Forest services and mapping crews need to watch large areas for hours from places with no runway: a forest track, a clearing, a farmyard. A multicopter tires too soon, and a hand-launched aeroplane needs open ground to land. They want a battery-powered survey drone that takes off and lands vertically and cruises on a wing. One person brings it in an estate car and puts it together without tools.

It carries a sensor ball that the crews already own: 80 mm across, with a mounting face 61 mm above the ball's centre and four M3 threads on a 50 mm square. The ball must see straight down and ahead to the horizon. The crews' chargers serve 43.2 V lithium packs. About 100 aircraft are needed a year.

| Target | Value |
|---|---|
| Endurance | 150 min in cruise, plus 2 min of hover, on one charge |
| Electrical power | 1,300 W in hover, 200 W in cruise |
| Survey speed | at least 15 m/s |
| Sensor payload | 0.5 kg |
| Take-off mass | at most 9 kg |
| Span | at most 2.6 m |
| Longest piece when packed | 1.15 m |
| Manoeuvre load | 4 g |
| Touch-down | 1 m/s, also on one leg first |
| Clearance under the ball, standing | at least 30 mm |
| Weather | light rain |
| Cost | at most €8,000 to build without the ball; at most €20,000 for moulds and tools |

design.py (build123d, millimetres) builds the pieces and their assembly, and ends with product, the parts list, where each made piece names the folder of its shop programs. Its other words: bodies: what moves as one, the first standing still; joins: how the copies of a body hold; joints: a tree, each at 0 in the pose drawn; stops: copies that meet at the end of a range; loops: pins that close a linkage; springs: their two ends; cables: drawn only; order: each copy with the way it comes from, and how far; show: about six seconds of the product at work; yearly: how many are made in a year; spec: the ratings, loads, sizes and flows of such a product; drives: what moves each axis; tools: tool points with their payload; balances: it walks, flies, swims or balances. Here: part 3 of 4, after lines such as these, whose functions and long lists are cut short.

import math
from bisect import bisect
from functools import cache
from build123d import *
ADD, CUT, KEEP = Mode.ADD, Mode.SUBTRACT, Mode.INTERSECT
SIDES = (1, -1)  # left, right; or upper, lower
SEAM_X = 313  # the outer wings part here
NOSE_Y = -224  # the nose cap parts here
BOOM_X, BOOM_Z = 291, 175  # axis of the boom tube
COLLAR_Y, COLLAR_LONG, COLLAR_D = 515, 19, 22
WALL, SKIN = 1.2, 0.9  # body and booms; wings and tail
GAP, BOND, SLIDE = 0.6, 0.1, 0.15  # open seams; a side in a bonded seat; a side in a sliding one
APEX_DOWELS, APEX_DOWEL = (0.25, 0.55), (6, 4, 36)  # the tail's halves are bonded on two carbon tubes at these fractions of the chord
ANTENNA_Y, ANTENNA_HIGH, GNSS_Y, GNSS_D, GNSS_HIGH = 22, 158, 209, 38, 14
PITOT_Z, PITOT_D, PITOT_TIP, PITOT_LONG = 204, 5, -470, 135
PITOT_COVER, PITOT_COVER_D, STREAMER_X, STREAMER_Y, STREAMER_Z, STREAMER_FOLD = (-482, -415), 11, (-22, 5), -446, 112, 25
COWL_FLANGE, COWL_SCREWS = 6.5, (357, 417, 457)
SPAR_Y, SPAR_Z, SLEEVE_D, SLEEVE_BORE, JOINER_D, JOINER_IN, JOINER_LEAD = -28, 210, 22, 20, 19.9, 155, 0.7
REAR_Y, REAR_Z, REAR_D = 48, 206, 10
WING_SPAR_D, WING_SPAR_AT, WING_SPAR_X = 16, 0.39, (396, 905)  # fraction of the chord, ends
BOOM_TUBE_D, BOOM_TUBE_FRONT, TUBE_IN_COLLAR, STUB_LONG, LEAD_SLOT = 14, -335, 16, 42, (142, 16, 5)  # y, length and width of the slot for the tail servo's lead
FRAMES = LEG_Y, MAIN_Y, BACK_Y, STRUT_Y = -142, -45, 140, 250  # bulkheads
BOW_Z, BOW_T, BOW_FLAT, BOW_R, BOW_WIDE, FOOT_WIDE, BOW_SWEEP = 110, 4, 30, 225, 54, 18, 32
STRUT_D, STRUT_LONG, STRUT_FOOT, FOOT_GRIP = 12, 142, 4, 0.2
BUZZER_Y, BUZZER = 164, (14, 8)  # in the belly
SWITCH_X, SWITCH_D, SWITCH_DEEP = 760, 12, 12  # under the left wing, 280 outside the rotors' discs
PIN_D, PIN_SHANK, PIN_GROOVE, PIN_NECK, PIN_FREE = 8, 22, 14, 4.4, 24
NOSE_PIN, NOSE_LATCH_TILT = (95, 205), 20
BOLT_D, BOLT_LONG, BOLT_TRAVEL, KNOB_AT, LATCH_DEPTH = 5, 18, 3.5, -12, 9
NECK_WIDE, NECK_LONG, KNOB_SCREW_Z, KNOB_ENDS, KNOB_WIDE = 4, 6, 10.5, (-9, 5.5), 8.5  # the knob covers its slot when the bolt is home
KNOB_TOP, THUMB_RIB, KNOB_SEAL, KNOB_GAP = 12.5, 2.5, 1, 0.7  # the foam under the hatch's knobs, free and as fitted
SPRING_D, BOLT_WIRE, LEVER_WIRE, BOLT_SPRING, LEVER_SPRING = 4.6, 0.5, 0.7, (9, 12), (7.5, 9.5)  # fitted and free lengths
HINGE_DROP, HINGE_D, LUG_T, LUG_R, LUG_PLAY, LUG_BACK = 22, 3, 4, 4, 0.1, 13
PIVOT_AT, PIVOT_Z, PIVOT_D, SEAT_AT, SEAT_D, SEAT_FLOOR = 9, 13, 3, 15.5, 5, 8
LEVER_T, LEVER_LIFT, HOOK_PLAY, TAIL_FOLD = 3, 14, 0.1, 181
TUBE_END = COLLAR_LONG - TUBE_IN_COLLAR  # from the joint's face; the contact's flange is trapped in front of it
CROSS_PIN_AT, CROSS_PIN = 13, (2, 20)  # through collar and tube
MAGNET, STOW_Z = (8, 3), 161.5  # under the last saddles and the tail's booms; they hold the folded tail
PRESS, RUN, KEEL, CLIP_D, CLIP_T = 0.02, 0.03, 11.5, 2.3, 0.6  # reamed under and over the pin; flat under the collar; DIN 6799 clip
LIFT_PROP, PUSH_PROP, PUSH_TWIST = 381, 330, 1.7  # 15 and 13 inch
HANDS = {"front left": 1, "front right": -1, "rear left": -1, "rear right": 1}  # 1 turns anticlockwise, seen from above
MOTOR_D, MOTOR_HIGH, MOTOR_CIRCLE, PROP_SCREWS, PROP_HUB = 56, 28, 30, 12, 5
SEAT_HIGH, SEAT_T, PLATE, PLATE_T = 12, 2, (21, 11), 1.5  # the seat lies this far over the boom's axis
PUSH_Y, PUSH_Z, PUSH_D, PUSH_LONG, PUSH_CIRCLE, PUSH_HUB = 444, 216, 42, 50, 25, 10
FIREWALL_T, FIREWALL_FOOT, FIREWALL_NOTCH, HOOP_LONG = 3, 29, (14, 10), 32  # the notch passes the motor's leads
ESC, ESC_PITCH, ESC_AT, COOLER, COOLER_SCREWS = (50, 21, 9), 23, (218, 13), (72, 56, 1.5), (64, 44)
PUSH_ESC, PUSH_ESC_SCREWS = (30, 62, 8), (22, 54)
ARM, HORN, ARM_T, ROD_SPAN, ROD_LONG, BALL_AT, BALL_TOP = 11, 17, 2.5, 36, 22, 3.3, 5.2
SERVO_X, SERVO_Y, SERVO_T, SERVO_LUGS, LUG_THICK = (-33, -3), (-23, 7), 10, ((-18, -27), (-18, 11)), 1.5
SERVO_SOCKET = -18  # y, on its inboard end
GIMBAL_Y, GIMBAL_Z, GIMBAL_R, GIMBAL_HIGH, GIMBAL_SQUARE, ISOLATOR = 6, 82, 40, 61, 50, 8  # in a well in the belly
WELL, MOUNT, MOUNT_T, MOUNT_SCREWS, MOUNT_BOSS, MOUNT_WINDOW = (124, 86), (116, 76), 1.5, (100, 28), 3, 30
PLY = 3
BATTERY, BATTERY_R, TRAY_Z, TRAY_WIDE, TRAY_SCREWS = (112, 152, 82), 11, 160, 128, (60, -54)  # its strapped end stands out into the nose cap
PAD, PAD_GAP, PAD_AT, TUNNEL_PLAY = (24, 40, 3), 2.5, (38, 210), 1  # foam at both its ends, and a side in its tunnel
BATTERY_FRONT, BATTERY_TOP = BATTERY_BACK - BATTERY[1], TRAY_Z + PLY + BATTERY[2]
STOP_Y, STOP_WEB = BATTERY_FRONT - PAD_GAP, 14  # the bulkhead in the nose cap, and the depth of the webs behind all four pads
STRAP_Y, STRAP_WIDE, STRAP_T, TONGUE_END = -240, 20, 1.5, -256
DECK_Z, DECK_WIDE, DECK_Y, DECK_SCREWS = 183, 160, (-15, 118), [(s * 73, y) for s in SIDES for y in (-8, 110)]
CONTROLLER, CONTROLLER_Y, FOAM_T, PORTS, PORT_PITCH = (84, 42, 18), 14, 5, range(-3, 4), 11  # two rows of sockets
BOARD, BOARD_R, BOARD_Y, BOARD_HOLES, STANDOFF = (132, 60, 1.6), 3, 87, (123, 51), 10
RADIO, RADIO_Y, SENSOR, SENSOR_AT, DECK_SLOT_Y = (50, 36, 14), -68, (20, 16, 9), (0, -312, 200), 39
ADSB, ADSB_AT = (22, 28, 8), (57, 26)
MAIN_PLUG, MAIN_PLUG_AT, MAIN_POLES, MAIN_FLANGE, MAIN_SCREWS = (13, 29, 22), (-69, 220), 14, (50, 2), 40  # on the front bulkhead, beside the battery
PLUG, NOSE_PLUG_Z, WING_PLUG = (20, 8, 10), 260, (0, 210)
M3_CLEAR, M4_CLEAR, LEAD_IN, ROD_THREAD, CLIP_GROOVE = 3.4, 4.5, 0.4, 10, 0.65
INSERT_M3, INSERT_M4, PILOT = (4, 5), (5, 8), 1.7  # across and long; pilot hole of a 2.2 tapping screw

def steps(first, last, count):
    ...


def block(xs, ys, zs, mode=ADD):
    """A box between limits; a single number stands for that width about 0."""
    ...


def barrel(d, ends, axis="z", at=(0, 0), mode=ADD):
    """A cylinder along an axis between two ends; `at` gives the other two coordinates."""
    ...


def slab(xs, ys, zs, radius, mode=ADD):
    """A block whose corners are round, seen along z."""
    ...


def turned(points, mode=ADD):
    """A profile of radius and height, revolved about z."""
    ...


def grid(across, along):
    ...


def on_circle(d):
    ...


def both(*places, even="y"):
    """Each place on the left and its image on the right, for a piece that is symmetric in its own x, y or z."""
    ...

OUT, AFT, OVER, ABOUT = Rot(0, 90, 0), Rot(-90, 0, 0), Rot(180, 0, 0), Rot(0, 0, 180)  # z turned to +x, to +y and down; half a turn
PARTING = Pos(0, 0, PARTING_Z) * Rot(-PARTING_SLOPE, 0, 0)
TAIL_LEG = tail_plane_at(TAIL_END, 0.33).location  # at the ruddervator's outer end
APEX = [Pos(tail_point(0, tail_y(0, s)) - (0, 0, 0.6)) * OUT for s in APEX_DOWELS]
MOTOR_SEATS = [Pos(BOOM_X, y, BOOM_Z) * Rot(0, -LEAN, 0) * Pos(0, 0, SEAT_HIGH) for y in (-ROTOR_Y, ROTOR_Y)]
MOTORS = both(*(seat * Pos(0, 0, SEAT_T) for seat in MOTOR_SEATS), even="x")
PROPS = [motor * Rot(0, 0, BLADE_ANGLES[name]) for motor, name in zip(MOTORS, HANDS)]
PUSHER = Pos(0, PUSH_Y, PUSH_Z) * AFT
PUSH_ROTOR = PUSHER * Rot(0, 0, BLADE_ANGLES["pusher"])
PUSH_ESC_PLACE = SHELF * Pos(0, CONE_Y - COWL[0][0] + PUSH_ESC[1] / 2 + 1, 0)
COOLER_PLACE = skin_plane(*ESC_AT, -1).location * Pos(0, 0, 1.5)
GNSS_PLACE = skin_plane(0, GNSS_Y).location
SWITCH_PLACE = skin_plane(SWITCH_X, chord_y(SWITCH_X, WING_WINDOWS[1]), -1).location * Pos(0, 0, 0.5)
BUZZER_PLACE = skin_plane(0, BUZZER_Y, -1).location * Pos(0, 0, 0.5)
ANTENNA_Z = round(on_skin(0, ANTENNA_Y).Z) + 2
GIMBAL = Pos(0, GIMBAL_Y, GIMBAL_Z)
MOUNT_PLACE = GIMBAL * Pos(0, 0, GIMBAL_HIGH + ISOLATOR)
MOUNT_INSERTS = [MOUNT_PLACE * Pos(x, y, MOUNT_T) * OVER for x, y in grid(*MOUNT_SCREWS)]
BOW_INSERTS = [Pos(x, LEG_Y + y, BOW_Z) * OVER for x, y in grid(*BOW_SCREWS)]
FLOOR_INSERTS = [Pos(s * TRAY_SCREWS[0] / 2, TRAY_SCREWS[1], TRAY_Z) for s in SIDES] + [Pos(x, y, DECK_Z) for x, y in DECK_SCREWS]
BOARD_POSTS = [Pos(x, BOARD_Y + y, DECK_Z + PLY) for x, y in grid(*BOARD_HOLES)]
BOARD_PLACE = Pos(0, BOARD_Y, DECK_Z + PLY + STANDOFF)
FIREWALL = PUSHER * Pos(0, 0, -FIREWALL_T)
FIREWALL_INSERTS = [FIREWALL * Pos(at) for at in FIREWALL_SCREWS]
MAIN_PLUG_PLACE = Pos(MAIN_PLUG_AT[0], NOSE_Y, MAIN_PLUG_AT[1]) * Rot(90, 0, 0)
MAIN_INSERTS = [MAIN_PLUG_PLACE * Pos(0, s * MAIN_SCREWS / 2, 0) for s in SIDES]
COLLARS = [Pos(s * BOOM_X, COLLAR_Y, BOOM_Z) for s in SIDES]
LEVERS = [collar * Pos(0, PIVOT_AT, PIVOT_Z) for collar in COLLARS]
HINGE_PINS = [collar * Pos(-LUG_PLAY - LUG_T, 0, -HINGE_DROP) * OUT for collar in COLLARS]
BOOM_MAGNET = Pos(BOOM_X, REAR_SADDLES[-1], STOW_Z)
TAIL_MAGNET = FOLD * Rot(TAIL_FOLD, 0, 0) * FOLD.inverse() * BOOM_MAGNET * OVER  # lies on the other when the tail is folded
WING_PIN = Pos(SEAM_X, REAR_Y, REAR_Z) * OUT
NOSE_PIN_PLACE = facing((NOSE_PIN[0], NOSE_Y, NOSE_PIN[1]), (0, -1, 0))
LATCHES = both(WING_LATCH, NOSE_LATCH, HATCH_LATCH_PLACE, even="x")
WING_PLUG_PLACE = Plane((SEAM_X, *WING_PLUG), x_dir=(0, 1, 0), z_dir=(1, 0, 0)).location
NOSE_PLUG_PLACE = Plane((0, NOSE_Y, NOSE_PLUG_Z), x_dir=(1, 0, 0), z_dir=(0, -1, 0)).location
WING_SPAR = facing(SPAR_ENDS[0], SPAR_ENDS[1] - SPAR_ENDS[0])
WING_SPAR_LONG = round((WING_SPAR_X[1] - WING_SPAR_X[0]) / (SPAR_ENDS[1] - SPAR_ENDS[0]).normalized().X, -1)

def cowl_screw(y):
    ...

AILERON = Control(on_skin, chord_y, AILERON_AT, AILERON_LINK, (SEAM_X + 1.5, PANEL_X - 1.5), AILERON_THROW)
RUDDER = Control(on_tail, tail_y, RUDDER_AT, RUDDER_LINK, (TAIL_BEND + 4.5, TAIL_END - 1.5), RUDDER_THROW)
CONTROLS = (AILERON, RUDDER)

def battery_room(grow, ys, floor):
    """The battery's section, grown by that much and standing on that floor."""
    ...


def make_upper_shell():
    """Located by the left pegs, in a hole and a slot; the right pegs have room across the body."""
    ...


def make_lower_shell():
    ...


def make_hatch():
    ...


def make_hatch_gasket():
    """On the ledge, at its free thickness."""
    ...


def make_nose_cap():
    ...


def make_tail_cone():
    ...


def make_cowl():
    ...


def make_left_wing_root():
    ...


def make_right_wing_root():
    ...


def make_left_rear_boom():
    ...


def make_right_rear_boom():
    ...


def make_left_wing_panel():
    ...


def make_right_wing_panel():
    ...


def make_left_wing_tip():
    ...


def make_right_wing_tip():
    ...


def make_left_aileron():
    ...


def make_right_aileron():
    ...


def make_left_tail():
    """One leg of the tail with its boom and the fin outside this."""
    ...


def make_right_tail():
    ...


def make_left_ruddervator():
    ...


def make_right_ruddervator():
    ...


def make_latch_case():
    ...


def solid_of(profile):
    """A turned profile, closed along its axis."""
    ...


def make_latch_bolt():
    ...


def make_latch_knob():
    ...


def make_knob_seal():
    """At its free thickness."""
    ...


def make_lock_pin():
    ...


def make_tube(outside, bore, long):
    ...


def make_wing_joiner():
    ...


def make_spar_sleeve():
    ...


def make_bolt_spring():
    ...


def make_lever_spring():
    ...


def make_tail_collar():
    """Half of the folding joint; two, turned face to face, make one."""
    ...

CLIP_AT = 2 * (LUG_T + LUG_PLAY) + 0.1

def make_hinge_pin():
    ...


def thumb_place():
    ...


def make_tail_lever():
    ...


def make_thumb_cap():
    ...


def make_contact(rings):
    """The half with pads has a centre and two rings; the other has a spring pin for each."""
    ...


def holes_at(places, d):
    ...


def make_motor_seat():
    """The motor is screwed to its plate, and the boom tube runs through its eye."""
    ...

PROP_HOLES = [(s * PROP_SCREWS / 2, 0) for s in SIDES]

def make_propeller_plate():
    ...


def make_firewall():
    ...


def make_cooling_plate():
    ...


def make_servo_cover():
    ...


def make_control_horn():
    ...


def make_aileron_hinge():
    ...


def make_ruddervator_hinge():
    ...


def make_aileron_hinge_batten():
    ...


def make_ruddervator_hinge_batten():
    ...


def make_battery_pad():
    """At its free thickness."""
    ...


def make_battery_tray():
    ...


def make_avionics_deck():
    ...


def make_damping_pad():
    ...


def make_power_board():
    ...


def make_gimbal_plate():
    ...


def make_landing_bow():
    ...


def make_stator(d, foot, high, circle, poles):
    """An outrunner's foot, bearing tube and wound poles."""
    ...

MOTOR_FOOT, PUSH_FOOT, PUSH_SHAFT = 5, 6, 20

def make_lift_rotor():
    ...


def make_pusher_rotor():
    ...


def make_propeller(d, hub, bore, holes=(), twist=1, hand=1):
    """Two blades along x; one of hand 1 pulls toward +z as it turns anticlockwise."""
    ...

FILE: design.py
def make_pusher_controller():
    wide, long, high = PUSH_ESC
    with BuildPart() as controller:
        slab(wide, long, (0, 2), 3)
        block(wide, long - 16, (0, high))
        for x in steps(-10, 10, 5):
            block((x - 1, x + 1), long, (high - 2, high), CUT)
        for at in grid(*PUSH_ESC_SCREWS):
            barrel(2.4, (0, 2), at=at, mode=CUT)
    return controller.part


def make_servo_case():
    with BuildPart() as case:
        block(SERVO_X, SERVO_Y, SERVO_T)
        for x, y in SERVO_LUGS:
            slab((x - 4, x + 4), (y - 4.2, y + 4.2), (-LUG_THICK / 2, LUG_THICK / 2), 0.1)
            barrel(2.4, (-1, 1), at=(x, y), mode=CUT)
        barrel(5.05, (SERVO_X[1] - 6, SERVO_X[1]), "x", mode=CUT)
        with Locations((SERVO_X[0], SERVO_SOCKET)):
            block(8, 8, 3.2, CUT)  # the lead plugs in here
    return case.part


def make_servo_arm():
    with BuildPart() as arm:
        with BuildSketch(Plane.YZ):
            SlotCenterPoint((0, -ARM / 2), (0, 0), 6.5)
            holes_at([(0, -ARM)], 2)
        extrude(amount=ARM_T / 2, both=True)
        barrel(5, (SERVO_X[1] - 6, 0), "x")  # 25-tooth spline
    return arm.part


BALL_D, EYE_LONG = 4.8, 14


def make_link_ball():
    with BuildPart() as ball:
        with Locations((0, 0, BALL_AT)):
            Sphere(BALL_D / 2)
        barrel(6, (0, BALL_TOP), mode=KEEP)
        barrel(3.2, (0, BALL_AT))
        barrel(2.05, (0, BALL_TOP), mode=CUT)
    return ball.part


def make_link_eye():
    with BuildPart() as eye:
        barrel(7.5, (-1.3, 1.3))
        barrel(4, (3.2, EYE_LONG), "x")
        Sphere(BALL_D / 2 + 0.02, mode=CUT)
        barrel(2, (5.5, EYE_LONG), "x", mode=CUT)
    return eye.part


def make_pushrod():
    with BuildPart() as rod:
        barrel(2, (0, ROD_LONG))  # M2 at both ends
    return rod.part


# ---------------------------------------------------------------- bought: gimbal and equipment
YOKE_X, GIMBAL_FACE = 27, -32
WINDOWS = [(-10, 5, 21), (12, 6, 17), (3, -14, 12)]  # x, z and size: zoom camera, thermal camera, rangefinder


def make_gimbal_base():
    with BuildPart() as base:
        slab(GIMBAL_SQUARE + 10, GIMBAL_SQUARE + 10, (GIMBAL_HIGH - 4, GIMBAL_HIGH), 5)
        barrel(56, (GIMBAL_R + 6.5, GIMBAL_HIGH))
        barrel(20.1, (0, GIMBAL_HIGH - 6), mode=CUT)
        for at in grid(GIMBAL_SQUARE, GIMBAL_SQUARE):
            barrel(3, (GIMBAL_HIGH - 4, GIMBAL_HIGH), at=at, mode=CUT)
    return base.part


def make_gimbal_yoke():
    with BuildPart() as yoke:
        with BuildSketch(Plane.XZ):
            with BuildLine():
                dome = CenterArc((0, 0), GIMBAL_R, -90, 90)
                Polyline(dome @ 1, (GIMBAL_R, GIMBAL_R + 3), (GIMBAL_R - 3, GIMBAL_R + 6), (10, GIMBAL_R + 6), (10, GIMBAL_HIGH - 6), (0, GIMBAL_HIGH - 6), dome @ 0)
            make_face()
        revolve(axis=Axis.Z)
        block(2 * YOKE_X, 99, (-GIMBAL_R, GIMBAL_R + 1), CUT)
        barrel(12.1, (-YOKE_X - 6, YOKE_X + 6), "x", mode=CUT)
    return yoke.part


def make_gimbal_ball():
    with BuildPart() as ball:
        Sphere(GIMBAL_R, rotation=(0, 90, 0))
        block(2 * YOKE_X - 1, (GIMBAL_FACE, 50), 99, KEEP)
        barrel(12, (-YOKE_X - 6, YOKE_X + 6), "x")
        for x, z, d in WINDOWS:
            barrel(d, (GIMBAL_FACE, GIMBAL_FACE + 3), "y", (x, z), CUT)
        barrel(46, (GIMBAL_FACE + 3, GIMBAL_FACE + 4), "y", mode=CUT)
    return ball.part


def make_gimbal_windows():
    with BuildPart() as glass:
        barrel(46, (GIMBAL_FACE + 3, GIMBAL_FACE + 4), "y")
        for x, z, d in WINDOWS:
            barrel(d, (GIMBAL_FACE + 1, GIMBAL_FACE + 3), "y", (x, z))
    return glass.part


def make_isolator():
    with BuildPart() as isolator:
        turned([(0, -4), (1.5, -4), (1.5, 0), (4, 0), (4, 2), (3.2, 4), (4, 6), (4, ISOLATOR), (1.5, ISOLATOR), (1.5, ISOLATOR - 4.5), (0, ISOLATOR - 4.5)])
    return isolator.part


def make_unit(size, radius=2):
    """A cased unit that stands on z = 0."""
    with BuildPart() as unit:
        slab(size[0], size[1], (0, size[2]), radius)
        chamfer(unit.edges().group_by(Axis.Z)[-1], radius / 2)
    return unit.part


def make_flight_controller():
    wide, long, high = CONTROLLER
    with BuildPart() as controller:
        add(make_unit(CONTROLLER, 3))
        for x in (k * PORT_PITCH for k in PORTS):
            for s in SIDES:
                block((x - 4.8, x + 4.8), (s * (long / 2 - 8), s * (long / 2 - 3.5)), (high - 4, high), CUT)  # JST-GH sockets
    return controller.part


def make_radio():
    wide, long, high = RADIO
    with BuildPart() as radio:
        add(make_unit(RADIO))
        barrel(22, (high - 5, high), at=(0, -5), mode=CUT)  # its fan blows through the fins
        barrel(9, (high - 5, high - 1), at=(0, -5))
        for y in steps(-13, 3, 4):
            block(wide, (y - 1, y + 1), (high - 5, high - 1.5), CUT)
    return radio.part


def make_battery():
    """Four rows of five and four cells, two cells long."""
    with BuildPart() as battery:
        block(BATTERY[0], (0, BATTERY[1]), (0, BATTERY[2]))
        fillet(battery.edges().filter_by(Axis.Y), BATTERY_R)
        chamfer(battery.edges().group_by(Axis.Y)[0] + battery.edges().group_by(Axis.Y)[-1], 2)
    return battery.part


def make_disc(d, high):
    with BuildPart() as disc:
        barrel(d, (0, high))
        chamfer(disc.edges().group_by(Axis.Z)[-1], 0.6)
    return disc.part


def make_connector(size):
    """Half of a keyed pair; its face lies on z = 0."""
    with BuildPart() as half:
        block(size[0], size[1], (-size[2], 0))
        block(size[0] - 3, size[1] - 3, (-0.5, 0), CUT)
    return half.part


def make_main_connector(mode):
    """The battery's plug has a keyed nose, and the socket a hollow for it and a flange."""
    (thick, wide, long), wall, (flange, face) = MAIN_PLUG, 2.96 if mode == ADD else 3, MAIN_FLANGE
    with BuildPart() as half:
        block(thick, wide, (face, face + (long if mode == ADD else -long)))
        if mode == CUT:
            slab(thick, flange, (0, face), 4)
            for s in SIDES:
                barrel(3.2, (0, face), at=(0, s * MAIN_SCREWS / 2), mode=CUT)
        with BuildSketch(Plane.XY.offset(face)):
            Trapezoid(wide - wall, thick - wall, 75, rotation=90)
        extrude(amount=-8, mode=mode)
    return half.part


def make_whip_antenna():
    with BuildPart() as whip:
        solid_of([(1.5, ANTENNA_HIGH), (2.8, ANTENNA_HIGH - 3), (3, 122), (6, 92), (7, 10), (8, 4), (13, 3), (14, 2), (14, 0), (3, 0), (3, -13)])  # M6 stud
    return whip.part


def make_arming_switch():
    with BuildPart() as switch:
        solid_of([(4, 3), (4, 1.5), (7, 1.5), (7.5, 0), (SWITCH_D / 2 - 0.05, 0), (SWITCH_D / 2 - 0.05, -SWITCH_DEEP)])
    return switch.part


def make_pitot_probe():
    with BuildPart() as probe:
        turned([(0.8, 0), (PITOT_D / 2 - 1, 0), (PITOT_D / 2, 4), (PITOT_D / 2, PITOT_LONG), (0.8, PITOT_LONG)])
    return probe.part

def make_pitot_cover():
    long, depth = PITOT_COVER[1] - PITOT_COVER[0], PITOT_COVER[1] - PITOT_TIP
    with BuildPart() as cover:
        turned([(0, 0), (4, 0), (PITOT_COVER_D / 2, 2), (PITOT_COVER_D / 2, long), (PITOT_D / 2 - 0.05, long), (PITOT_D / 2 - 0.05, long - depth), (0, long - depth)])
        block(6, (4, PITOT_COVER_D / 2 + 1), (3, 13))  # holds the streamer
    return cover.part


def make_streamer():
    top, thick, bend = -PITOT_COVER_D / 2 - 1, 1, 6
    y = STREAMER_Y - PITOT_COVER[0]
    with BuildPart() as streamer:
        with Locations(Pos(sum(STREAMER_X) / 2, y, top) * Rot(0, 0, STREAMER_FOLD)):
            block(80, (-60, 0), (-thick, 0))
            block(80, (-thick, 0), (STREAMER_Z - PITOT_Z - top, 0))
        folds = [edge for edge in streamer.edges() if edge.length > 79 and edge.center().Z > top - 2 and edge.center().Y > y - 3]
        for edge, radius in zip(sorted(folds, key=lambda edge: edge.center().Z), (bend, bend + thick)):
            fillet(streamer.edges().sort_by_distance(edge.center())[0], radius)
        block(STREAMER_X, (2, 99), 300, KEEP)
    return streamer.part


def make_battery_strap():
    ys, floor = (-STRAP_WIDE / 2, STRAP_WIDE / 2), TRAY_Z
    with BuildPart() as strap:
        add(battery_room(STRAP_T, ys, floor - STRAP_T))
        fillet(strap.edges().filter_by(Axis.Y).group_by(Axis.Z)[0], STRAP_T)
        add(battery_room(0, ys, floor), mode=CUT)
    return strap.part


def make_pinned_tube(long, pin_at, slot_at=None):
    with BuildPart() as tube:
        add(make_tube(BOOM_TUBE_D, BOOM_TUBE_D - 2, long))
        barrel(CROSS_PIN[0], (-BOOM_TUBE_D, BOOM_TUBE_D), "x", (0, pin_at), CUT)  # drilled through the collar, once this is bonded
        if slot_at:
            with BuildSketch(Plane.XZ):
                with Locations((0, slot_at)):
                    SlotOverall(*LEAD_SLOT[1:], rotation=90)  # the tail servo's lead goes in here and is potted in silicone
            extrude(amount=BOOM_TUBE_D, mode=CUT)
    return tube.part


def make_boom_tube():
    return make_pinned_tube(*(y - BOOM_TUBE_FRONT for y in (COLLAR_Y - TUBE_END, COLLAR_Y - CROSS_PIN_AT, LEAD_SLOT[0])))


def make_strut_foot():
    with BuildPart() as foot:
        turned([(0, 0), (6, 0), (8.5, 2.5), (7.5, 18), (STRUT_D / 2 - FOOT_GRIP, 18), (STRUT_D / 2 - FOOT_GRIP, STRUT_FOOT), (0, STRUT_FOOT)])
    return foot.part


# ---------------------------------------------------------------- bought: fasteners
HEADS = {"ISO7380 M3": (3, 5.7, 1.65, 2), "ISO7380 M4": (4, 7.6, 2.2, 2.5), "ISO4762 M2": (2, 3.8, 2, 1.5), "ISO4762 M3": (3, 5.5, 3, 2.5), "TAPPING 2.2": (2.2, 4.2, 1.83, 0)}  # shank, head, height, key


@cache
def make_screw(name):
    kind, long = name.split("x")
    (d, head, high, key), long = HEADS[kind], float(long)
    crown = [(head / 2 - 0.2, high), (head / 2, high - 0.2)] if "4762" in kind else [(0.24 * head, high), (0.42 * head, 0.6 * high), (head / 2, 0.2 * high)]
    with BuildPart() as screw:
        solid_of([*crown, (head / 2, 0), (d / 2, 0), (d / 2, 0.3 - long), (d / 2 - 0.3, -long)])
        with BuildSketch(Plane.XY.offset(high)):
            if key:
                RegularPolygon(key / 2, 6, major_radius=False)
            else:
                Rectangle(1.8, 0.5)
                Rectangle(0.5, 1.8)
        extrude(amount=-0.6 * high, mode=CUT)
    return screw.part


def make_nut(d, flats, high, collar=0):
    with BuildPart() as nut:
        with BuildSketch():
            RegularPolygon(flats / 2, 6, major_radius=False)
        extrude(amount=high - collar)
        if collar:
            barrel(flats - 0.6, (0, high))  # holds the nylon insert
        barrel(d, (0, high), mode=CUT)
    return nut.part


def make_insert(d, size):
    with BuildPart() as insert:
        barrel(size[0], (-size[1], 0))
        barrel(d, (-size[1], 0), mode=CUT)
    return insert.part


DOWEL_LONG = 10


def make_dowel(d, long, edge):
    with BuildPart() as dowel:
        barrel(d, (0, long))
        chamfer(dowel.edges().filter_by(GeomType.CIRCLE), edge)
    return dowel.part


def make_clip():
    with BuildPart() as clip:
        add(make_tube(6, CLIP_D, CLIP_T))
        block(1.94, (0, 4), (0, CLIP_T), CUT)
    return clip.part


# ---------------------------------------------------------------- assembly
def pairs(name, even):
    """That place or those places of each control, on the left and on the right."""
    found = [getattr(control, name) for control in CONTROLS]
    return [place for left in found for side in (0, 1) for one in (left if isinstance(left, list) else [left]) for place in both(one, even=even)[side::2]]


HERE = Location()
HINGES, TAIL_LEGS = pairs("hinge", "x"), both(TAIL_LEG, even="x")
LOCK_PINS = both(WING_PIN, NOSE_PIN_PLACE)
KNOBS = [latch * Pos(0, KNOB_AT, 0) for latch in LATCHES]
BOLT_SPRINGS = [latch * Pos(0, -BOLT_LONG - BOLT_SPRING[0], 0) * AFT for latch in LATCHES]
LEVER_SPRINGS = [collar * Pos(0, SEAT_AT, SEAT_FLOOR) for collar in COLLARS]
HALVES = [collar * turn for turn in (ABOUT, HERE) for collar in COLLARS]  # on the booms, then on the tail
COOLERS = both(COOLER_PLACE)
PLUGS = both(WING_PLUG_PLACE) + [NOSE_PLUG_PLACE]
PUSH_PROP_PLACE = PUSH_ROTOR * Pos(0, 0, PUSH_LONG + PUSH_HUB)
DECK_TOP = DECK_Z + PLY
PADS = [Pos(s * PAD_AT[0], y, PAD_AT[1]) * Rot(turn, 0, 0) for y, turn in ((LEG_Y, 90), (STOP_Y, -90)) for s in SIDES]  # on the frame, then in the nose cap
ISOLATORS = [GIMBAL * Pos(x, y, GIMBAL_HIGH) for x, y in grid(GIMBAL_SQUARE, GIMBAL_SQUARE)]
SENSOR_PLACE, RADIO_PLACE = Pos(SENSOR_AT), Pos(0, RADIO_Y, TRAY_Z + PLY)
FRONT_LEFT, FRONT_RIGHT, REAR_LEFT, REAR_RIGHT = PROPS

if __name__ == "__main__":
    seat, stator, rotor, plate = make_motor_seat(), make_stator(MOTOR_D, MOTOR_FOOT, MOTOR_HIGH - 9, MOTOR_CIRCLE, 24), make_lift_rotor(), make_propeller_plate()
    left_hand, right_hand = (make_propeller(LIFT_PROP, PROP_HUB, 4, PROP_HOLES, hand=hand) for hand in SIDES)
    cooler, lift_controller = make_cooling_plate(), make_unit(ESC)
    joiner, wing_spar = make_wing_joiner(), make_tube(WING_SPAR_D, WING_SPAR_D - 2, WING_SPAR_LONG)
    boom_tube, stub = make_boom_tube(), make_pinned_tube(STUB_LONG, CROSS_PIN_AT - TUBE_END)
    case, bolt, knob, bolt_spring, lock_pin = make_latch_case(), make_latch_bolt(), make_latch_knob(), make_bolt_spring(), make_lock_pin()
    collar, hinge_pin, lever, cap, lever_spring = make_tail_collar(), make_hinge_pin(), make_tail_lever(), make_thumb_cap(), make_lever_spring()
    dowel, cross_pin, magnet = make_dowel(PIVOT_D, DOWEL_LONG, 0.3), make_dowel(*CROSS_PIN, 0.2), make_dowel(*MAGNET, 0.15)
    clip, pins, rings, connector = make_clip(), make_contact(False), make_contact(True), make_connector(PLUG)
    aileron_batten, rudder_batten, seal, battery_pad = make_aileron_hinge_batten(), make_ruddervator_hinge_batten(), make_knob_seal(), make_battery_pad()
    servo, arm, cover, horn = make_servo_case(), make_servo_arm(), make_servo_cover(), make_control_horn()
    ball, eye, rod, rod_nut = make_link_ball(), make_link_eye(), make_pushrod(), make_nut(2, 4, 1.6)
    aileron_hinge, rudder_hinge = make_aileron_hinge(), make_ruddervator_hinge()
    insert_m3, insert_m4, isolator, standoff = make_insert(3, INSERT_M3), make_insert(4, INSERT_M4), make_isolator(), make_nut(3, 5.5, STANDOFF)
    assembly = Compound(children=[
        HERE * make_lower_shell(),  # Lower shell-1
        PARTING * make_upper_shell(),  # Upper shell-1
        HERE * make_hatch(),  # Hatch-1
        HERE * make_hatch_gasket(),  # Hatch gasket-1
        HERE * make_nose_cap(),  # Nose cap-1
        HERE * make_tail_cone(),  # Tail cone-1
        HERE * make_cowl(),  # Cowl-1
        HERE * make_left_wing_root(),  # Left wing root-1
        HERE * make_right_wing_root(),  # Right wing root-1
        HERE * make_left_rear_boom(),  # Left rear boom-1
        HERE * make_right_rear_boom(),  # Right rear boom-1
        HERE * make_left_wing_panel(),  # Left wing panel-1
        HERE * make_right_wing_panel(),  # Right wing panel-1
        HERE * make_left_wing_tip(),  # Left wing tip-1
        HERE * make_right_wing_tip(),  # Right wing tip-1
        HINGES[0] * make_left_aileron(),  # Left aileron-1
        HINGES[1] * make_right_aileron(),  # Right aileron-1
        TAIL_LEGS[0] * make_left_tail(),  # Left tail-1
        TAIL_LEGS[1] * make_right_tail(),  # Right tail-1
        *[place * Pos(0, 0, -APEX_DOWEL[2] / 2) * make_tube(*APEX_DOWEL) for place in APEX],  # Apex dowel
        HINGES[2] * make_left_ruddervator(),  # Left ruddervator-1
        HINGES[3] * make_right_ruddervator(),  # Right ruddervator-1
        Pos(-SEAM_X, SPAR_Y, SPAR_Z) * OUT * make_spar_sleeve(),  # Spar sleeve-1
        Pos(-SEAM_X, REAR_Y, REAR_Z) * OUT * make_tube(REAR_D, PIN_D, 2 * SEAM_X),  # Rear spar-1
        *[place * joiner for place in both(Pos(SEAM_X + GAP - JOINER_IN, SPAR_Y, SPAR_Z) * OUT)],  # Wing joiner
        *[place * wing_spar for place in both(WING_SPAR)],  # Wing spar
        *[Pos(s * BOOM_X, BOOM_TUBE_FRONT, BOOM_Z) * AFT * boom_tube for s in SIDES],  # Boom tube
        *[place * Pos(0, TUBE_END, 0) * AFT * stub for place in COLLARS],  # Tail stub
        Pos(0, LEG_Y, BOW_Z - BOW_T) * make_landing_bow(),  # Landing bow-1
        *[place * insert_m4 for place in BOW_INSERTS],  # Bow insert
        *[place * Pos(0, 0, BOW_T) * make_screw("ISO7380 M4x12") for place in BOW_INSERTS],  # Bow screw
        Pos(0, STRUT_Y, STRUT_FOOT) * make_tube(STRUT_D, STRUT_D - 2, STRUT_LONG),  # Rear strut-1
        Pos(0, STRUT_Y, 0) * make_strut_foot(),  # Strut foot-1
        *[place * seat for place in both(*MOTOR_SEATS, even="x")],  # Motor seat
        *[place * stator for place in MOTORS],  # Lift stator
        *[place * Pos(x, y, -SEAT_T) * OVER * make_screw("ISO7380 M3x6") for place in MOTORS for x, y in on_circle(MOTOR_CIRCLE)],  # Motor screw
        *[place * rotor for place in PROPS],  # Lift rotor
        *[place * Pos(0, 0, MOTOR_HIGH) * left_hand for place in (FRONT_LEFT, REAR_RIGHT)],  # Anticlockwise propeller
        *[place * Pos(0, 0, MOTOR_HIGH) * right_hand for place in (FRONT_RIGHT, REAR_LEFT)],  # Clockwise propeller
        *[place * Pos(0, 0, MOTOR_HIGH + PROP_HUB) * plate for place in PROPS],  # Propeller plate
        *[place * Pos(x, y, MOTOR_HIGH + PROP_HUB + PLATE_T) * make_screw("ISO4762 M3x12") for place in PROPS for x, y in PROP_HOLES],  # Propeller screw
        *[place * cooler for place in COOLERS],  # Cooling plate
        *[place * Pos(0, s * ESC_PITCH / 2, 0) * OVER * lift_controller for place in COOLERS for s in SIDES],  # Lift controller
        *[place * Pos(x, y, COOLER[2]) * make_screw("TAPPING 2.2x6.5") for place in COOLERS for x, y in grid(*COOLER_SCREWS)],  # Cooler screw
        FIREWALL * make_firewall(),  # Firewall-1
        *[place * Pos(0, 0, FIREWALL_T) * make_screw("ISO7380 M3x8") for place in FIREWALL_INSERTS],  # Hoop screw
        PUSHER * make_stator(PUSH_D, PUSH_FOOT, PUSH_LONG - 17, PUSH_CIRCLE, 12),  # Pusher stator-1
        *[FIREWALL * Pos(x, y, 0) * OVER * make_screw("ISO7380 M3x8") for x, y in on_circle(PUSH_CIRCLE)],  # Firewall screw
        PUSH_ROTOR * make_pusher_rotor(),  # Pusher rotor-1
        PUSH_PROP_PLACE * OVER * make_propeller(PUSH_PROP, PUSH_HUB, 6.05, twist=PUSH_TWIST),  # Pusher propeller-1
        PUSH_PROP_PLACE * make_tube(12, 6.4, 1.6),  # Propeller washer-1
        PUSH_PROP_PLACE * Pos(0, 0, 1.6) * make_nut(6, 10, 7, 1.8),  # Propeller nut-1
        PUSH_ESC_PLACE * make_pusher_controller(),  # Pusher controller-1
        *[PUSH_ESC_PLACE * Pos(x, y, 2) * make_screw("TAPPING 2.2x6.5") for x, y in grid(*PUSH_ESC_SCREWS)],  # Controller screw
        *[place * Pos(0, 0, WALL) * make_screw("TAPPING 2.2x6.5") for place in both(*map(cowl_screw, COWL_SCREWS))],  # Cowl screw
        *[place * servo for place in pairs("servo", "z")],  # Servo
        *[place * arm for place in pairs("arm", "y")],  # Servo arm
        *[place * make_screw("TAPPING 2.2x6.5") for place in pairs("servo_screws", "y")],  # Servo screw
        *[place * cover for place in pairs("cover", "z")],  # Servo cover
        *[place * make_screw("TAPPING 2.2x6.5") for place in pairs("cover_screws", "y")],  # Cover screw
        *[place * horn for place in HINGES],  # Control horn
        *[place * ball for place in pairs("balls", "y")],  # Link ball
        *[place * eye for place in pairs("eyes", "y")],  # Link eye
        *[place * Pos(0, 0, BALL_TOP) * make_screw("ISO4762 M2x8") for place in pairs("balls", "y")],  # Ball screw
        *[place * Pos(EYE_LONG, 0, 0) * OUT * rod_nut for place in pairs("eyes", "y")],  # Rod nut
        *[place * rod for place in pairs("rod", "y")],  # Pushrod
        *[place * aileron_hinge for place in both(AILERON.strip)],  # Aileron hinge
        *[place * rudder_hinge for place in both(RUDDER.strip)],  # Ruddervator hinge
        *[place * aileron_batten for place in pairs("battens", "y")[:4]],  # Aileron hinge batten
        *[place * rudder_batten for place in pairs("battens", "y")[4:]],  # Ruddervator hinge batten
        *[place * case for place in LATCHES],  # Latch case
        *[place * Rot(-90, 0, 0) * bolt for place in LATCHES],  # Latch bolt
        *[place * bolt_spring for place in BOLT_SPRINGS],  # Bolt spring
        *[place * knob for place in KNOBS],  # Latch knob
        *[place * Pos(0, 0, LATCH_DEPTH + KNOB_GAP - KNOB_SEAL) * seal for place in KNOBS[4:]],  # Knob seal
        *[place * Pos(0, 0, KNOB_SCREW_Z) * make_screw("ISO4762 M2x12") for place in KNOBS],  # Knob screw
        *[place * lock_pin for place in LOCK_PINS],  # Lock pin
        *[place * collar for place in HALVES],  # Tail collar
        *[place * Pos(-DOWEL_LONG / 2, PIVOT_AT, PIVOT_Z) * OUT * dowel for place in HALVES],  # Collar pin
        *[place * Pos(-CROSS_PIN[1] / 2, CROSS_PIN_AT, 0) * OUT * cross_pin for place in HALVES],  # Cross pin
        *[place * pins for place in HALVES[:2]],  # Boom contact
        *[place * rings for place in HALVES[2:]],  # Tail contact
        *[place * magnet for place in both(BOOM_MAGNET, TAIL_MAGNET)],  # Stowing magnet
        *[place * hinge_pin for place in HINGE_PINS],  # Hinge pin
        *[place * Pos(0, 0, CLIP_AT) * clip for place in HINGE_PINS],  # Hinge clip
        *[place * lever for place in LEVERS],  # Tail lever
        *[place * thumb_place() * cap for place in LEVERS],  # Thumb cap
        *[place * lever_spring for place in LEVER_SPRINGS],  # Lever spring
        *[place * Pos(0, 0, GAP / 2) * connector for place in PLUGS],  # Blind-mate socket
        *[place * Pos(0, 0, GAP / 2) * OVER * connector for place in PLUGS],  # Blind-mate plug
        *[place * insert_m3 for place in FLOOR_INSERTS + MOUNT_INSERTS + FIREWALL_INSERTS + MAIN_INSERTS],  # Insert
        Pos(0, 0, TRAY_Z) * make_battery_tray(),  # Battery tray-1
        Pos(0, 0, DECK_Z) * make_avionics_deck(),  # Avionics deck-1
        *[place * Pos(0, 0, PLY) * make_screw("ISO7380 M3x8") for place in FLOOR_INSERTS],  # Floor screw
        Pos(0, BATTERY_FRONT, TRAY_Z + PLY) * make_battery(),  # Battery-1
        *[place * battery_pad for place in PADS],  # Battery pad
        Pos(0, STRAP_Y, 0) * make_battery_strap(),  # Battery strap-1
        MAIN_PLUG_PLACE * make_main_connector(CUT),  # Main socket-1
        *[place * Pos(0, 0, MAIN_FLANGE[1]) * make_screw("ISO7380 M3x6") for place in MAIN_INSERTS],  # Socket screw
        MAIN_PLUG_PLACE * make_main_connector(ADD),  # Battery plug-1
        *[place * standoff for place in BOARD_POSTS],  # Standoff
        *[place * Pos(0, 0, -PLY) * OVER * make_screw("ISO7380 M3x8") for place in BOARD_POSTS],  # Standoff screw
        BOARD_PLACE * make_power_board(),  # Power board-1
        *[place * Pos(0, 0, STANDOFF + BOARD[2]) * make_screw("ISO7380 M3x6") for place in BOARD_POSTS],  # Board screw
        Pos(0, CONTROLLER_Y, DECK_TOP) * make_damping_pad(),  # Damping pad-1
        Pos(0, CONTROLLER_Y, DECK_TOP + FOAM_T) * make_flight_controller(),  # Flight controller-1
        Pos(*ADSB_AT, DECK_TOP) * make_unit(ADSB),  # ADS-B receiver-1
        BUZZER_PLACE * Pos(0, 0, -BUZZER[1]) * make_disc(*BUZZER),  # Buzzer-1
        SWITCH_PLACE * make_arming_switch(),  # Arming switch-1
        GNSS_PLACE * Pos(0, 0, 0.8 - GNSS_HIGH) * make_disc(GNSS_D, GNSS_HIGH),  # Satellite receiver-1
        RADIO_PLACE * make_radio(),  # Radio-1
        Pos(0, ANTENNA_Y, ANTENNA_Z) * make_whip_antenna(),  # Whip antenna-1
        Pos(0, ANTENNA_Y, ANTENNA_Z - 7) * OVER * make_nut(6, 10, 3),  # Antenna nut-1
        MOUNT_PLACE * make_gimbal_plate(),  # Gimbal plate-1
        *[place * Pos(0, 0, MOUNT_T) * make_screw("ISO7380 M3x6") for place in MOUNT_INSERTS],  # Gimbal screw
        *[place * isolator for place in ISOLATORS],  # Isolator
        *[place * Pos(0, 0, ISOLATOR + MOUNT_T) * make_screw("ISO7380 M3x5") for place in ISOLATORS],  # Isolator screw
        GIMBAL * make_gimbal_base(),  # Gimbal base-1
        GIMBAL * make_gimbal_yoke(),  # Gimbal yoke-1
        GIMBAL * make_gimbal_ball(),  # Gimbal ball-1
        GIMBAL * make_gimbal_windows(),  # Gimbal windows-1
        SENSOR_PLACE * make_unit(SENSOR),  # Airspeed sensor-1
        Pos(0, PITOT_TIP, PITOT_Z) * AFT * make_pitot_probe(),  # Pitot probe-1
        Pos(0, PITOT_COVER[0], PITOT_Z) * AFT * make_pitot_cover(),  # Pitot cover-1
        Pos(0, PITOT_COVER[0], PITOT_Z) * make_streamer(),  # Streamer-1
    ])


# ---------------------------------------------------------------- product
GREY, CARBON, BLACK, RED, ANODISED = "#c9d3cb paint", "#2b2b2d plastic", "black plastic", "#d8323c plastic", "#1c1c1e anodised aluminium"
ALUMINIUM, STAINLESS = "aluminium 6061-T6", "stainless steel 304"
LEFT_RIGHT, UP, DOWN, FORE, BACK = ("Left", "Right"), [0, 0, 1], [0, 0, -1], [0, -1, 0], [0, 1, 0]
SHELLS = ["Lower shell", "Upper shell", "Hatch", "Nose cap", "Tail cone", "Cowl"] + [f"{side} {name}" for name in ("wing root", "rear boom", "wing panel", "wing tip", "aileron", "tail", "ruddervator") for side in LEFT_RIGHT]
ROTORS = [f"{name} rotor" for name in HANDS]
PROPELLERS = ["Anticlockwise propeller-1", "Clockwise propeller-1", "Clockwise propeller-2", "Anticlockwise propeller-2"]
FLAPS = [f"{side} {name}" for name in ("aileron", "ruddervator") for side in LEFT_RIGHT]
FLAP_HOSTS = [("left wing", "Left wing panel-1"), ("right wing", "Right wing panel-1"), ("tail", "Left tail-1"), ("tail", "Right tail-1")]
STRIPS = [f"{name} hinge-{n}" for name in ("Aileron", "Ruddervator") for n in (1, 2)]
BATTENS = [[f"{name} hinge batten-{n}" for n in pair] for name in ("Aileron", "Ruddervator") for pair in ((1, 2), (3, 4))]  # fixed, moving
LATCH_NAMES = [f"{side.lower()} {name} latch" for name in ("wing", "nose", "hatch") for side in LEFT_RIGHT]
LATCH_HOSTS = [*FLAP_HOSTS[:2], *[("nose", "Nose cap-1")] * 2, *[("airframe", "Hatch-1")] * 2]
LEVER_NAMES = ["left tail lever", "right tail lever"]
LIFT_MOTOR, PUSH_MOTOR = "brushless outrunner motor 5008, 280 rpm/V, 44 V 22 A, two ball bearings, Hall sensor", "brushless outrunner motor 3520, 220 rpm/V, 44 V 20 A, two ball bearings"
SERVO, BALL_LINK = "digital wing servo 30 x 30 x 10, 7.4 V 2 A, 0.8 N m, steel gears 300:1, with socket and aluminium arm", "ball link M2, 4.8 ball"
GIMBAL_UNIT, COVER_UNIT = "gimbal with two brushless motors, 12 V 12 W, 10x zoom camera, thermal camera and rangefinder", "pitot cover for a 5 mm probe, with streamer"


def copies(name, *numbers):
    return [f"{name}-{n}" for n in numbers]


def run(name, count, group=0):
    """The copies of one of several equal groups."""
    return copies(name, *range(group * count + 1, (group + 1) * count + 1))


def xyz(vector):
    return [round(v, 4) for v in Vector(vector)]


def spot(place, x=0, y=0, z=0):
    return xyz((place * Pos(x, y, z)).position)


def way(place, x=0, y=0, z=1):
    return xyz((place * Pos(x, y, z)).position - place.position)


def thread(d, start, end, male=False):
    return {"male": male, "d": d, "pitch": {2: 0.4, 3: 0.5, 6: 1}[d], "from": list(start), "to": list(end)}


def made(name, material, finish, **more):
    return {name: {"folder": name.lower().replace(" ", "_"), "material": material, "finish": finish, **more}}


def bought(name, what, grams, finish=BLACK, **more):
    return {name: {"bought": what, "grams": grams, "finish": finish, **more}}


def carbon(name, size, grams):
    return bought(name, f"roll-wrapped carbon tube {size}", grams, CARBON, material="carbon fibre")


def standard(what, *names, **more):
    return {name: {"bought": what, **more} for name in names}


pieces = {}

for entry in (
    *(made(name, "PA12", GREY) for name in SHELLS),
    made("Landing bow", "aluminium 7075-T6", ANODISED),
    made("Motor seat", ALUMINIUM, ANODISED),
    made("Propeller plate", ALUMINIUM, ANODISED),
    made("Cooling plate", ALUMINIUM, "aluminium"),
    made("Firewall", ALUMINIUM, "aluminium"),
    made("Servo cover", "ABS", "#c9d3cb plastic"),
    made("Control horn", ALUMINIUM, "aluminium", threads=[thread(2, (-ARM_T / 2, 0, -HORN), (ARM_T / 2, 0, -HORN))]),
    made("Pushrod", STAINLESS, "stainless steel", threads=[thread(2, (0, 0, z), (0, 0, z + ROD_THREAD), True) for z in (0, ROD_LONG - ROD_THREAD)]),
    made("Aileron hinge", "fabric", "#c9d3cb plastic", flexible=True),
    made("Ruddervator hinge", "fabric", "#c9d3cb plastic", flexible=True),
    made("Aileron hinge batten", "ABS", "#c9d3cb plastic"),
    made("Ruddervator hinge batten", "ABS", "#c9d3cb plastic"),
    made("Knob seal", "foam", "dark grey plastic"),
    made("Battery pad", "foam", "dark grey plastic"),
    made("Latch case", "PA12", "dark grey plastic"),
    made("Latch bolt", STAINLESS, "stainless steel"),
    made("Latch knob", "PA12", RED),
    made("Bolt spring", STAINLESS, "stainless steel"),
    made("Lock pin", ALUMINIUM, "aluminium"),
    made("Tail collar", ALUMINIUM, "#625e58 anodised aluminium"),
    made("Hinge pin", STAINLESS, "stainless steel"),
    made("Tail lever", ALUMINIUM, ANODISED),
    made("Thumb cap", "PA12", RED),
    made("Lever spring", STAINLESS, "stainless steel"),
    made("Battery tray", "plywood", "birch"),
    made("Avionics deck", "plywood", "birch"),
    made("Damping pad", "foam", "dark grey plastic"),
    made("Gimbal plate", ALUMINIUM, ANODISED),
    made("Power board", "FR4", "green plastic"),
    carbon("Spar sleeve", "22 x 20, bore 20 +0.05/0, mouths chamfered", 62),
    carbon("Rear spar", "10 x 8", 27),
    carbon("Wing joiner", "19.9 x 17, ground to 0/-0.05, ends chamfered", 40),
    carbon("Wing spar", "16 x 14", 38),
    carbon("Boom tube", "14 x 12, cut to length and slotted", 53),
    carbon("Tail stub", "14 x 12", 2),
    carbon("Apex dowel", "6 x 4", 1),
    carbon("Rear strut", "12 x 10", 8),
    bought("Hatch gasket", "self-adhesive seal of very soft EPDM foam 3 x 3, 10 kPa at 30 per cent, cut to length", 1, "dark grey plastic", material="foam"),
    bought("Strut foot", "rubber ferrule for 12 mm tube", 3, "black rubber", material="rubber"),
    bought("Lift stator", LIFT_MOTOR, 95, "copper", threads=[thread(3, (x, y, 0), (x, y, MOTOR_FOOT)) for x, y in on_circle(MOTOR_CIRCLE)]),
    bought("Lift rotor", LIFT_MOTOR, 65, "#2a2e30 paint", threads=[thread(3, (x, y, MOTOR_HIGH), (x, y, MOTOR_HIGH - 7)) for x, y in PROP_HOLES]),
    bought("Anticlockwise propeller", "carbon propeller 15 x 5 in, anticlockwise", 21, "#3a3836 plastic", material="carbon fibre"),
    bought("Clockwise propeller", "carbon propeller 15 x 5 in, clockwise", 21, "#3a3836 plastic", material="carbon fibre"),
    bought("Lift controller", "speed controller 6-12S 40 A with propeller parking, XT30 inlet and bullet sockets", 28),
    bought("Pusher stator", PUSH_MOTOR, 120, "copper", threads=[thread(3, (x, y, 0), (x, y, PUSH_FOOT)) for x, y in on_circle(PUSH_CIRCLE)]),
    bought("Pusher rotor", PUSH_MOTOR, 85, ANODISED, threads=[thread(6, (0, 0, PUSH_LONG + PUSH_HUB - 2), (0, 0, PUSH_LONG + PUSH_SHAFT), True)]),
    bought("Pusher propeller", "carbon pusher propeller 13 x 8 in", 22, material="carbon fibre"),
    bought("Pusher controller", "speed controller 6-12S 40 A with brake, heat sink, XT30 inlet and bullet sockets", 38, "#8d8f90 paint"),
    bought("Servo", SERVO, 24),
    bought("Servo arm", SERVO, 1.5, ANODISED, threads=[thread(2, (-ARM_T / 2, 0, -ARM), (ARM_T / 2, 0, -ARM))]),
    bought("Link ball", BALL_LINK, 0.4, "brass"),
    bought("Link eye", BALL_LINK, 0.3, threads=[thread(2, (EYE_LONG, 0, 0), (5.5, 0, 0))]),
    bought("Boom contact", "round spring-pin connector, 3 poles 3 A, with flange, pins", 1.5),
    bought("Tail contact", "round spring-pin connector, 3 poles 3 A, with flange, concentric pads", 1.5),
    bought("Blind-mate socket", "blind-mate spring-pin connector, 10 poles 3 A, pads", 3),
    bought("Blind-mate plug", "blind-mate spring-pin connector, 10 poles 3 A, pins", 3),
    bought("Battery", "lithium-ion battery 12S3P 21700, 43.2 V 13.5 Ah, 135 A, with protection board, fuse and thermistor", 2600, "#27496d plastic"),
    bought("Battery strap", "hook-and-loop strap 20 mm", 9, material="fabric"),
    bought("Main socket", "QS8 connector 110 A, male, with flange", 20),
    bought("Battery plug", "QS8-S anti-spark connector 110 A, female", 18),
    bought("Standoff", "aluminium hexagon spacer M3 x 10", 0.6, "aluminium", material=ALUMINIUM, threads=[thread(3, (0, 0, 0), (0, 0, STANDOFF))]),
    bought("Flight controller", "flight controller 5 V 3 W with two inertial units, barometer and 14 JST-GH sockets", 73),
    bought("ADS-B receiver", "ADS-B receiver 5 V 0.2 W", 8),
    bought("Buzzer", "sealed piezo buzzer 14 mm, 5 V", 3),
    bought("Arming switch", "lit push button 12 mm, 5 V", 6),
    bought("Satellite receiver", "GNSS receiver with compass and patch antenna, 5 V 0.5 W", 28),
    bought("Radio", "video and data radio 1.4 GHz, 12 V 7 W, with fan-cooled heat sink", 55, "#8d8f90 paint"),
    bought("Whip antenna", "whip antenna 1.4 GHz with M6 stud", 22, "black rubber", threads=[thread(6, (0, 0, 0), (0, 0, -13), True)]),
    bought("Isolator", "rubber isolator 8 x 8, M3 male and female", 1.5, "black rubber", threads=[thread(3, (0, 0, 0), (0, 0, -4), True), thread(3, (0, 0, ISOLATOR), (0, 0, ISOLATOR - 4.5))]),
    bought("Gimbal base", GIMBAL_UNIT, 80, threads=[thread(3, (x, y, GIMBAL_HIGH), (x, y, GIMBAL_HIGH - 4)) for x, y in grid(GIMBAL_SQUARE, GIMBAL_SQUARE)]),
    bought("Gimbal yoke", GIMBAL_UNIT, 110, "#55585a paint"),
    bought("Gimbal ball", GIMBAL_UNIT, 220, "#55585a paint"),
    bought("Gimbal windows", GIMBAL_UNIT, 10, "#101820 plastic"),
    bought("Airspeed sensor", "differential pressure sensor 5 V", 4),
    bought("Pitot probe", "pitot-static probe 5 mm", 7, "stainless steel"),
    bought("Pitot cover", COVER_UNIT, 6, "white plastic", material="silicone"),
    bought("Streamer", COVER_UNIT, 2, "#b3122e plastic", material="fabric"),
    # Every machine screw and plain nut goes on with medium thread locker.
    standard("ISO7380 M4x12", "Bow screw"),
    standard("INSERT M4x8", "Bow insert"),
    standard("INSERT M3x5", "Insert"),
    standard("ISO7380 M3x5", "Isolator screw"),
    standard("ISO7380 M3x6", "Motor screw", "Board screw", "Gimbal screw", "Socket screw"),
    standard("ISO7380 M3x8", "Firewall screw", "Hoop screw", "Floor screw", "Standoff screw"),
    standard("ISO4762 M3x12", "Propeller screw", finish="blackened steel"),
    standard("ISO4762 M2x8", "Ball screw"),
    standard("ISO4762 M2x12", "Knob screw"),
    standard("TAPPING 2.2x6.5", "Cooler screw", "Controller screw", "Cowl screw", "Servo screw", "Cover screw"),
    standard("ISO7089 M6", "Propeller washer", finish="blackened steel"),
    standard("ISO7040 M6", "Propeller nut", finish="blackened steel"),
    standard("ISO4032 M2", "Rod nut"),
    standard("ISO4035 M6", "Antenna nut"),
    standard("ISO2338 3x10", "Collar pin"),
    standard("ISO2338 2x20", "Cross pin"),
    standard("MAGNET 8x3", "Stowing magnet"),
    standard("DIN6799 2.3", "Hinge clip"),
):
    pieces.update(entry)

NOSE_OFF = round(NOSE_Y - BATTERY_FRONT) + 5
HOOP_INSERTS, SOCKET_INSERTS = copies("Insert", 11, 12, 13), copies("Insert", 14, 15)
bodies = {
    "airframe": ["Lower shell-1"],  # with the hatch, which tilts off its tongues, and the battery, which slides out forward
    "nose": ["Nose cap-1", "Blind-mate plug-3", "Airspeed sensor-1", "Pitot probe-1", *run("Battery pad", 2, 1)],
    "pitot cover": ["Pitot cover-1", "Streamer-1"],
    "gimbal yoke": ["Gimbal yoke-1"],
    "gimbal ball": ["Gimbal ball-1", "Gimbal windows-1"],
    "pusher": ["Pusher rotor-1", "Pusher propeller-1", "Propeller washer-1", "Propeller nut-1"],
    "tail": ["Left tail-1", "Right tail-1", *run("Apex dowel", 2), *run("Tail stub", 2), *run("Tail collar", 2, 1), *run("Collar pin", 2, 1), *run("Cross pin", 2, 1), *run("Tail contact", 2), *run("Stowing magnet", 2, 1), *run("Lever spring", 2)],
}
joins = [
    *([copy, "Lower shell-1", "glue"] for copy in ("Upper shell-1", "Tail cone-1", "Rear strut-1", "Buzzer-1")),
    *([copy, "Upper shell-1", "glue"] for copy in ("Tail cone-1", "Spar sleeve-1", "Rear spar-1", "Hatch gasket-1", "Satellite receiver-1", "Blind-mate socket-3", *run("Lock pin", 2, 1), *run("Battery pad", 2))),
    *([copy, "Lower shell-1", "press"] for copy in run("Insert", 10) + run("Bow insert", 4)),  # knurled, and pressed in hot
    *([copy, "Tail cone-1", "press"] for copy in HOOP_INSERTS),
    *([copy, "Upper shell-1", "press"] for copy in SOCKET_INSERTS),
    *([copy, "Avionics deck-1", "glue"] for copy in ("Damping pad-1", "ADS-B receiver-1")),
    ["Flight controller-1", "Damping pad-1", "glue"],
    ["Radio-1", "Battery tray-1", "glue"],
    ["Left tail-1", "Right tail-1", "glue"],
    ["Strut foot-1", "Rear strut-1", "press"],
    ["Battery strap-1", "Battery-1", "tie"],  # drawn tight through its buckle and closed by hook and loop
    ["Battery plug-1", "Main socket-1", "press"],  # held by its sprung contacts and pulled by hand
    *([copy, "Nose cap-1", "glue"] for copy in bodies["nose"][1:]),
]
joints = [
    {"name": "pusher", "type": "hinge", "on": "airframe", "moves": "pusher", "at": spot(PUSHER), "axis": FORE},
    {"name": "nose release", "type": "slide", "on": "airframe", "moves": "nose", "at": [0, NOSE_Y, NOSE_PIN[1]], "axis": FORE, "range": [0, NOSE_OFF], "comes_out": True, "after": dict.fromkeys(LATCH_NAMES[2:4], BOLT_TRAVEL)},
    {"name": "pitot cover", "type": "slide", "on": "nose", "moves": "pitot cover", "at": [0, PITOT_TIP, PITOT_Z], "axis": FORE, "range": [0, PITOT_COVER[1] - PITOT_TIP + 5], "loose": True},
    {"name": "gimbal pan", "type": "hinge", "on": "airframe", "moves": "gimbal yoke", "at": spot(GIMBAL), "axis": UP, "range": [-150, 150]},
    {"name": "gimbal tilt", "type": "hinge", "on": "gimbal yoke", "moves": "gimbal ball", "at": spot(GIMBAL), "axis": [-1, 0, 0], "range": [-100, 20]},
    {"name": "tail fold", "type": "hinge", "on": "airframe", "moves": "tail", "at": spot(COLLARS[0], z=-HINGE_DROP), "axis": [-1, 0, 0], "range": [0, TAIL_FOLD], "lifted": True, "after": dict.fromkeys(LEVER_NAMES, LEVER_LIFT), "holds_by": ["Tail lever-1", "Collar pin-1"]},
]
drives = [
    {"joint": "pusher", "by": ["Pusher stator-1", "Pusher rotor-1"], "rated": 0.25, "peak": 0.8, "speed": 52000},
    {"joint": "gimbal pan", "by": ["Gimbal base-1", "Gimbal yoke-1"], "rated": 0.05, "peak": 0.1, "speed": 90},
    {"joint": "gimbal tilt", "by": ["Gimbal yoke-1", "Gimbal ball-1"], "rated": 0.03, "peak": 0.05, "speed": 90},
]
stops, loops, springs = [{"joint": "tail fold", "at": 0, "between": ["Tail collar-3", "Tail collar-1"]}, {"joint": "tail fold", "at": TAIL_FOLD, "between": ["Stowing magnet-3", "Stowing magnet-1"]}], [], []

for n, (side, s) in enumerate(zip(LEFT_RIGHT, SIDES), 1):
    wing, root, panel, boom, lever_name = f"{side.lower()} wing", f"{side} wing root-1", f"{side} wing panel-1", f"{side} rear boom-1", LEVER_NAMES[n - 1]
    bodies[wing] = [panel, f"{side} wing tip-1", f"Wing joiner-{n}", f"Wing spar-{n}", f"Blind-mate plug-{n}", *["Arming switch-1"] * (s == 1)]
    bodies[lever_name] = [f"Tail lever-{n}", f"Thumb cap-{n}"]
    joins += [[copy, root, "glue"] for copy in ("Upper shell-1", "Spar sleeve-1", "Rear spar-1", boom, f"Boom tube-{n}", f"Motor seat-{n}", f"Blind-mate socket-{n}")]
    joins += [[copy, panel, "glue"] for copy in bodies[wing][1:]]
    joins += [[copy, f"Cooling plate-{n}", "glue"] for copy in run("Lift controller", 2, n - 1)]
    joins += [
        [f"Wing spar-{n}", f"{side} wing tip-1", "glue"],
        [f"Lock pin-{n}", "Rear spar-1", "glue"],
        [f"Boom tube-{n}", boom, "glue"],
        [f"Motor seat-{n + 2}", boom, "glue"],
        *([f"Motor seat-{k}", f"Boom tube-{n}", "glue"] for k in (n, n + 2)),
        [f"Stowing magnet-{n}", boom, "glue"],
        [f"Tail collar-{n}", f"Boom tube-{n}", "glue"],
        [f"Boom contact-{n}", f"Tail collar-{n}", "glue"],
        *([copy, f"{side} tail-1", "glue"] for copy in (f"Tail stub-{n}", f"Stowing magnet-{n + 2}", *run("Apex dowel", 2))),
        [f"Tail collar-{n + 2}", f"Tail stub-{n}", "glue"],
        [f"Tail contact-{n}", f"Tail collar-{n + 2}", "glue"],
        [f"Thumb cap-{n}", f"Tail lever-{n}", "glue"],
        *([f"{pin}-{k}", f"Tail collar-{k}", "press"] for pin in ("Collar pin", "Cross pin") for k in (n, n + 2)),
    ]
    joints += [
        {"name": f"{wing} release", "type": "slide", "on": "airframe", "moves": wing, "at": [s * SEAM_X, SPAR_Y, SPAR_Z], "axis": [s, 0, 0], "range": [0, JOINER_IN + 5], "comes_out": True, "after": {LATCH_NAMES[n - 1]: BOLT_TRAVEL}},
        {"name": lever_name, "type": "hinge", "on": "tail", "moves": lever_name, "at": spot(LEVERS[n - 1]), "axis": [-1, 0, 0], "range": [0, LEVER_LIFT]},
    ]
    stops += [{"joint": lever_name, "at": 0, "between": [f"Tail lever-{n}", f"Collar pin-{n}"]}, {"joint": lever_name, "at": LEVER_LIFT, "between": [f"Tail lever-{n}", f"Tail collar-{n + 2}"]}]
    springs.append({"copy": f"Lever spring-{n}", "from": ["tail", spot(LEVER_SPRINGS[n - 1])], "to": [lever_name, spot(LEVER_SPRINGS[n - 1], z=LEVER_SPRING[0])]})

for n, (name, motor, propeller, hand) in enumerate(zip(ROTORS, MOTORS, PROPELLERS, HANDS.values()), 1):
    bodies[name] = [f"Lift rotor-{n}", propeller, f"Propeller plate-{n}", *run("Propeller screw", 2, n - 1)]
    joints.append({"name": name, "type": "hinge", "on": "airframe", "moves": name, "at": spot(motor), "axis": way(motor, z=hand)})
    drives.append({"joint": name, "by": [f"Lift stator-{n}", f"Lift rotor-{n}"], "rated": 0.4, "peak": 0.75, "speed": 52200})

for n, (flap, (host, shell), strip, battens, hinge, arm_place) in enumerate(zip(FLAPS, FLAP_HOSTS, STRIPS, BATTENS, HINGES, pairs("arm", "x")), 1):
    name, swing, axis = flap.lower(), CONTROLS[n > 2].swing, way(hinge, 1, 0, 0)
    front, back = (spot(place) for place in pairs("eyes", "y")[2 * n - 2 : 2 * n])
    bodies[host] += [f"Servo-{n}", f"Servo cover-{n}", strip, battens[0], *run("Servo screw", 2, n - 1), *run("Cover screw", 2, n - 1)]
    bodies[name] = [f"{flap}-1", battens[1], f"Control horn-{n}", f"Link ball-{2 * n}", f"Ball screw-{2 * n}"]
    bodies[f"{name} arm"] = [f"Servo arm-{n}", f"Link ball-{2 * n - 1}", f"Ball screw-{2 * n - 1}"]
    bodies[f"{name} rod"] = [f"Pushrod-{n}", *run("Link eye", 2, n - 1), *run("Rod nut", 2, n - 1)]
    joins += [[strip, shell, "glue"], [strip, f"{flap}-1", "glue"], *([batten, strip, "glue"] for batten in battens), [battens[1], f"{flap}-1", "glue"], [f"Control horn-{n}", f"{flap}-1", "glue"]]
    joints += [
        {"name": f"{name} servo", "type": "hinge", "on": host, "moves": f"{name} arm", "at": spot(arm_place), "axis": axis, "range": [-swing, swing]},
        {"name": f"{name} rod", "type": "hinge", "on": f"{name} arm", "moves": f"{name} rod", "at": front, "axis": axis},
        {"name": name, "type": "hinge", "on": host, "moves": name, "at": spot(hinge), "axis": axis, "flexes": strip},
    ]
    loops.append({"between": [f"{name} rod", name], "at": back, "axis": axis})
    drives.append({"joint": f"{name} servo", "by": [f"Servo-{n}", f"Servo arm-{n}"], "rated": 0.5, "peak": 0.8, "speed": 400})

for n, (name, (host, shell), latch, spring) in enumerate(zip(LATCH_NAMES, LATCH_HOSTS, LATCHES, BOLT_SPRINGS), 1):
    bodies[host] += [f"Latch case-{n}", f"Bolt spring-{n}"]
    bodies[name] = [f"Latch bolt-{n}", f"Latch knob-{n}", f"Knob screw-{n}"]
    joins.append([f"Latch case-{n}", shell, "glue"])
    if shell == "Hatch-1":
        bodies[name].append(f"Knob seal-{n - 4}")
        joins.append([f"Knob seal-{n - 4}", f"Latch knob-{n}", "glue"])
    joints.append({"name": name, "type": "slide", "on": host, "moves": name, "at": spot(latch), "axis": way(latch, 0, -1, 0), "range": [0, BOLT_TRAVEL]})
    stops += [{"joint": name, "at": end, "between": [f"Latch knob-{n}", f"Latch case-{n}"]} for end in (0, BOLT_TRAVEL)]
    springs.append({"copy": f"Bolt spring-{n}", "from": [host, spot(spring)], "to": [name, spot(spring, z=BOLT_SPRING[0])]})


def put(names, direction=UP, travel=30, **more):
    return {"put": [names] if isinstance(names, str) else list(names), "from": list(direction), "travel": travel, **more}


def group(name, *steps_aside):
    return {"group": name, "steps": list(steps_aside)}


def first(*names):
    return {"put": list(names)}


def fit_latch(n, direction):
    """Spring and bolt go into the case, the case into its pocket, and the knob through the skin."""
    latch = LATCHES[n - 1]
    along, out = way(latch, 0, 1, 0), way(latch)
    return [
        group(f"latch {n}", first(f"Latch case-{n}"), put(f"Bolt spring-{n}", along), put(f"Latch bolt-{n}", along)),
        put(f"@latch {n}", direction),
        *([group(f"knob {n}", first(f"Latch knob-{n}"), put(f"Knob seal-{n - 4}", way(latch, z=-1))), put(f"@knob {n}", out)] if n > 4 else [put(f"Latch knob-{n}", out)]),
        put(f"Knob screw-{n}", out),
    ]
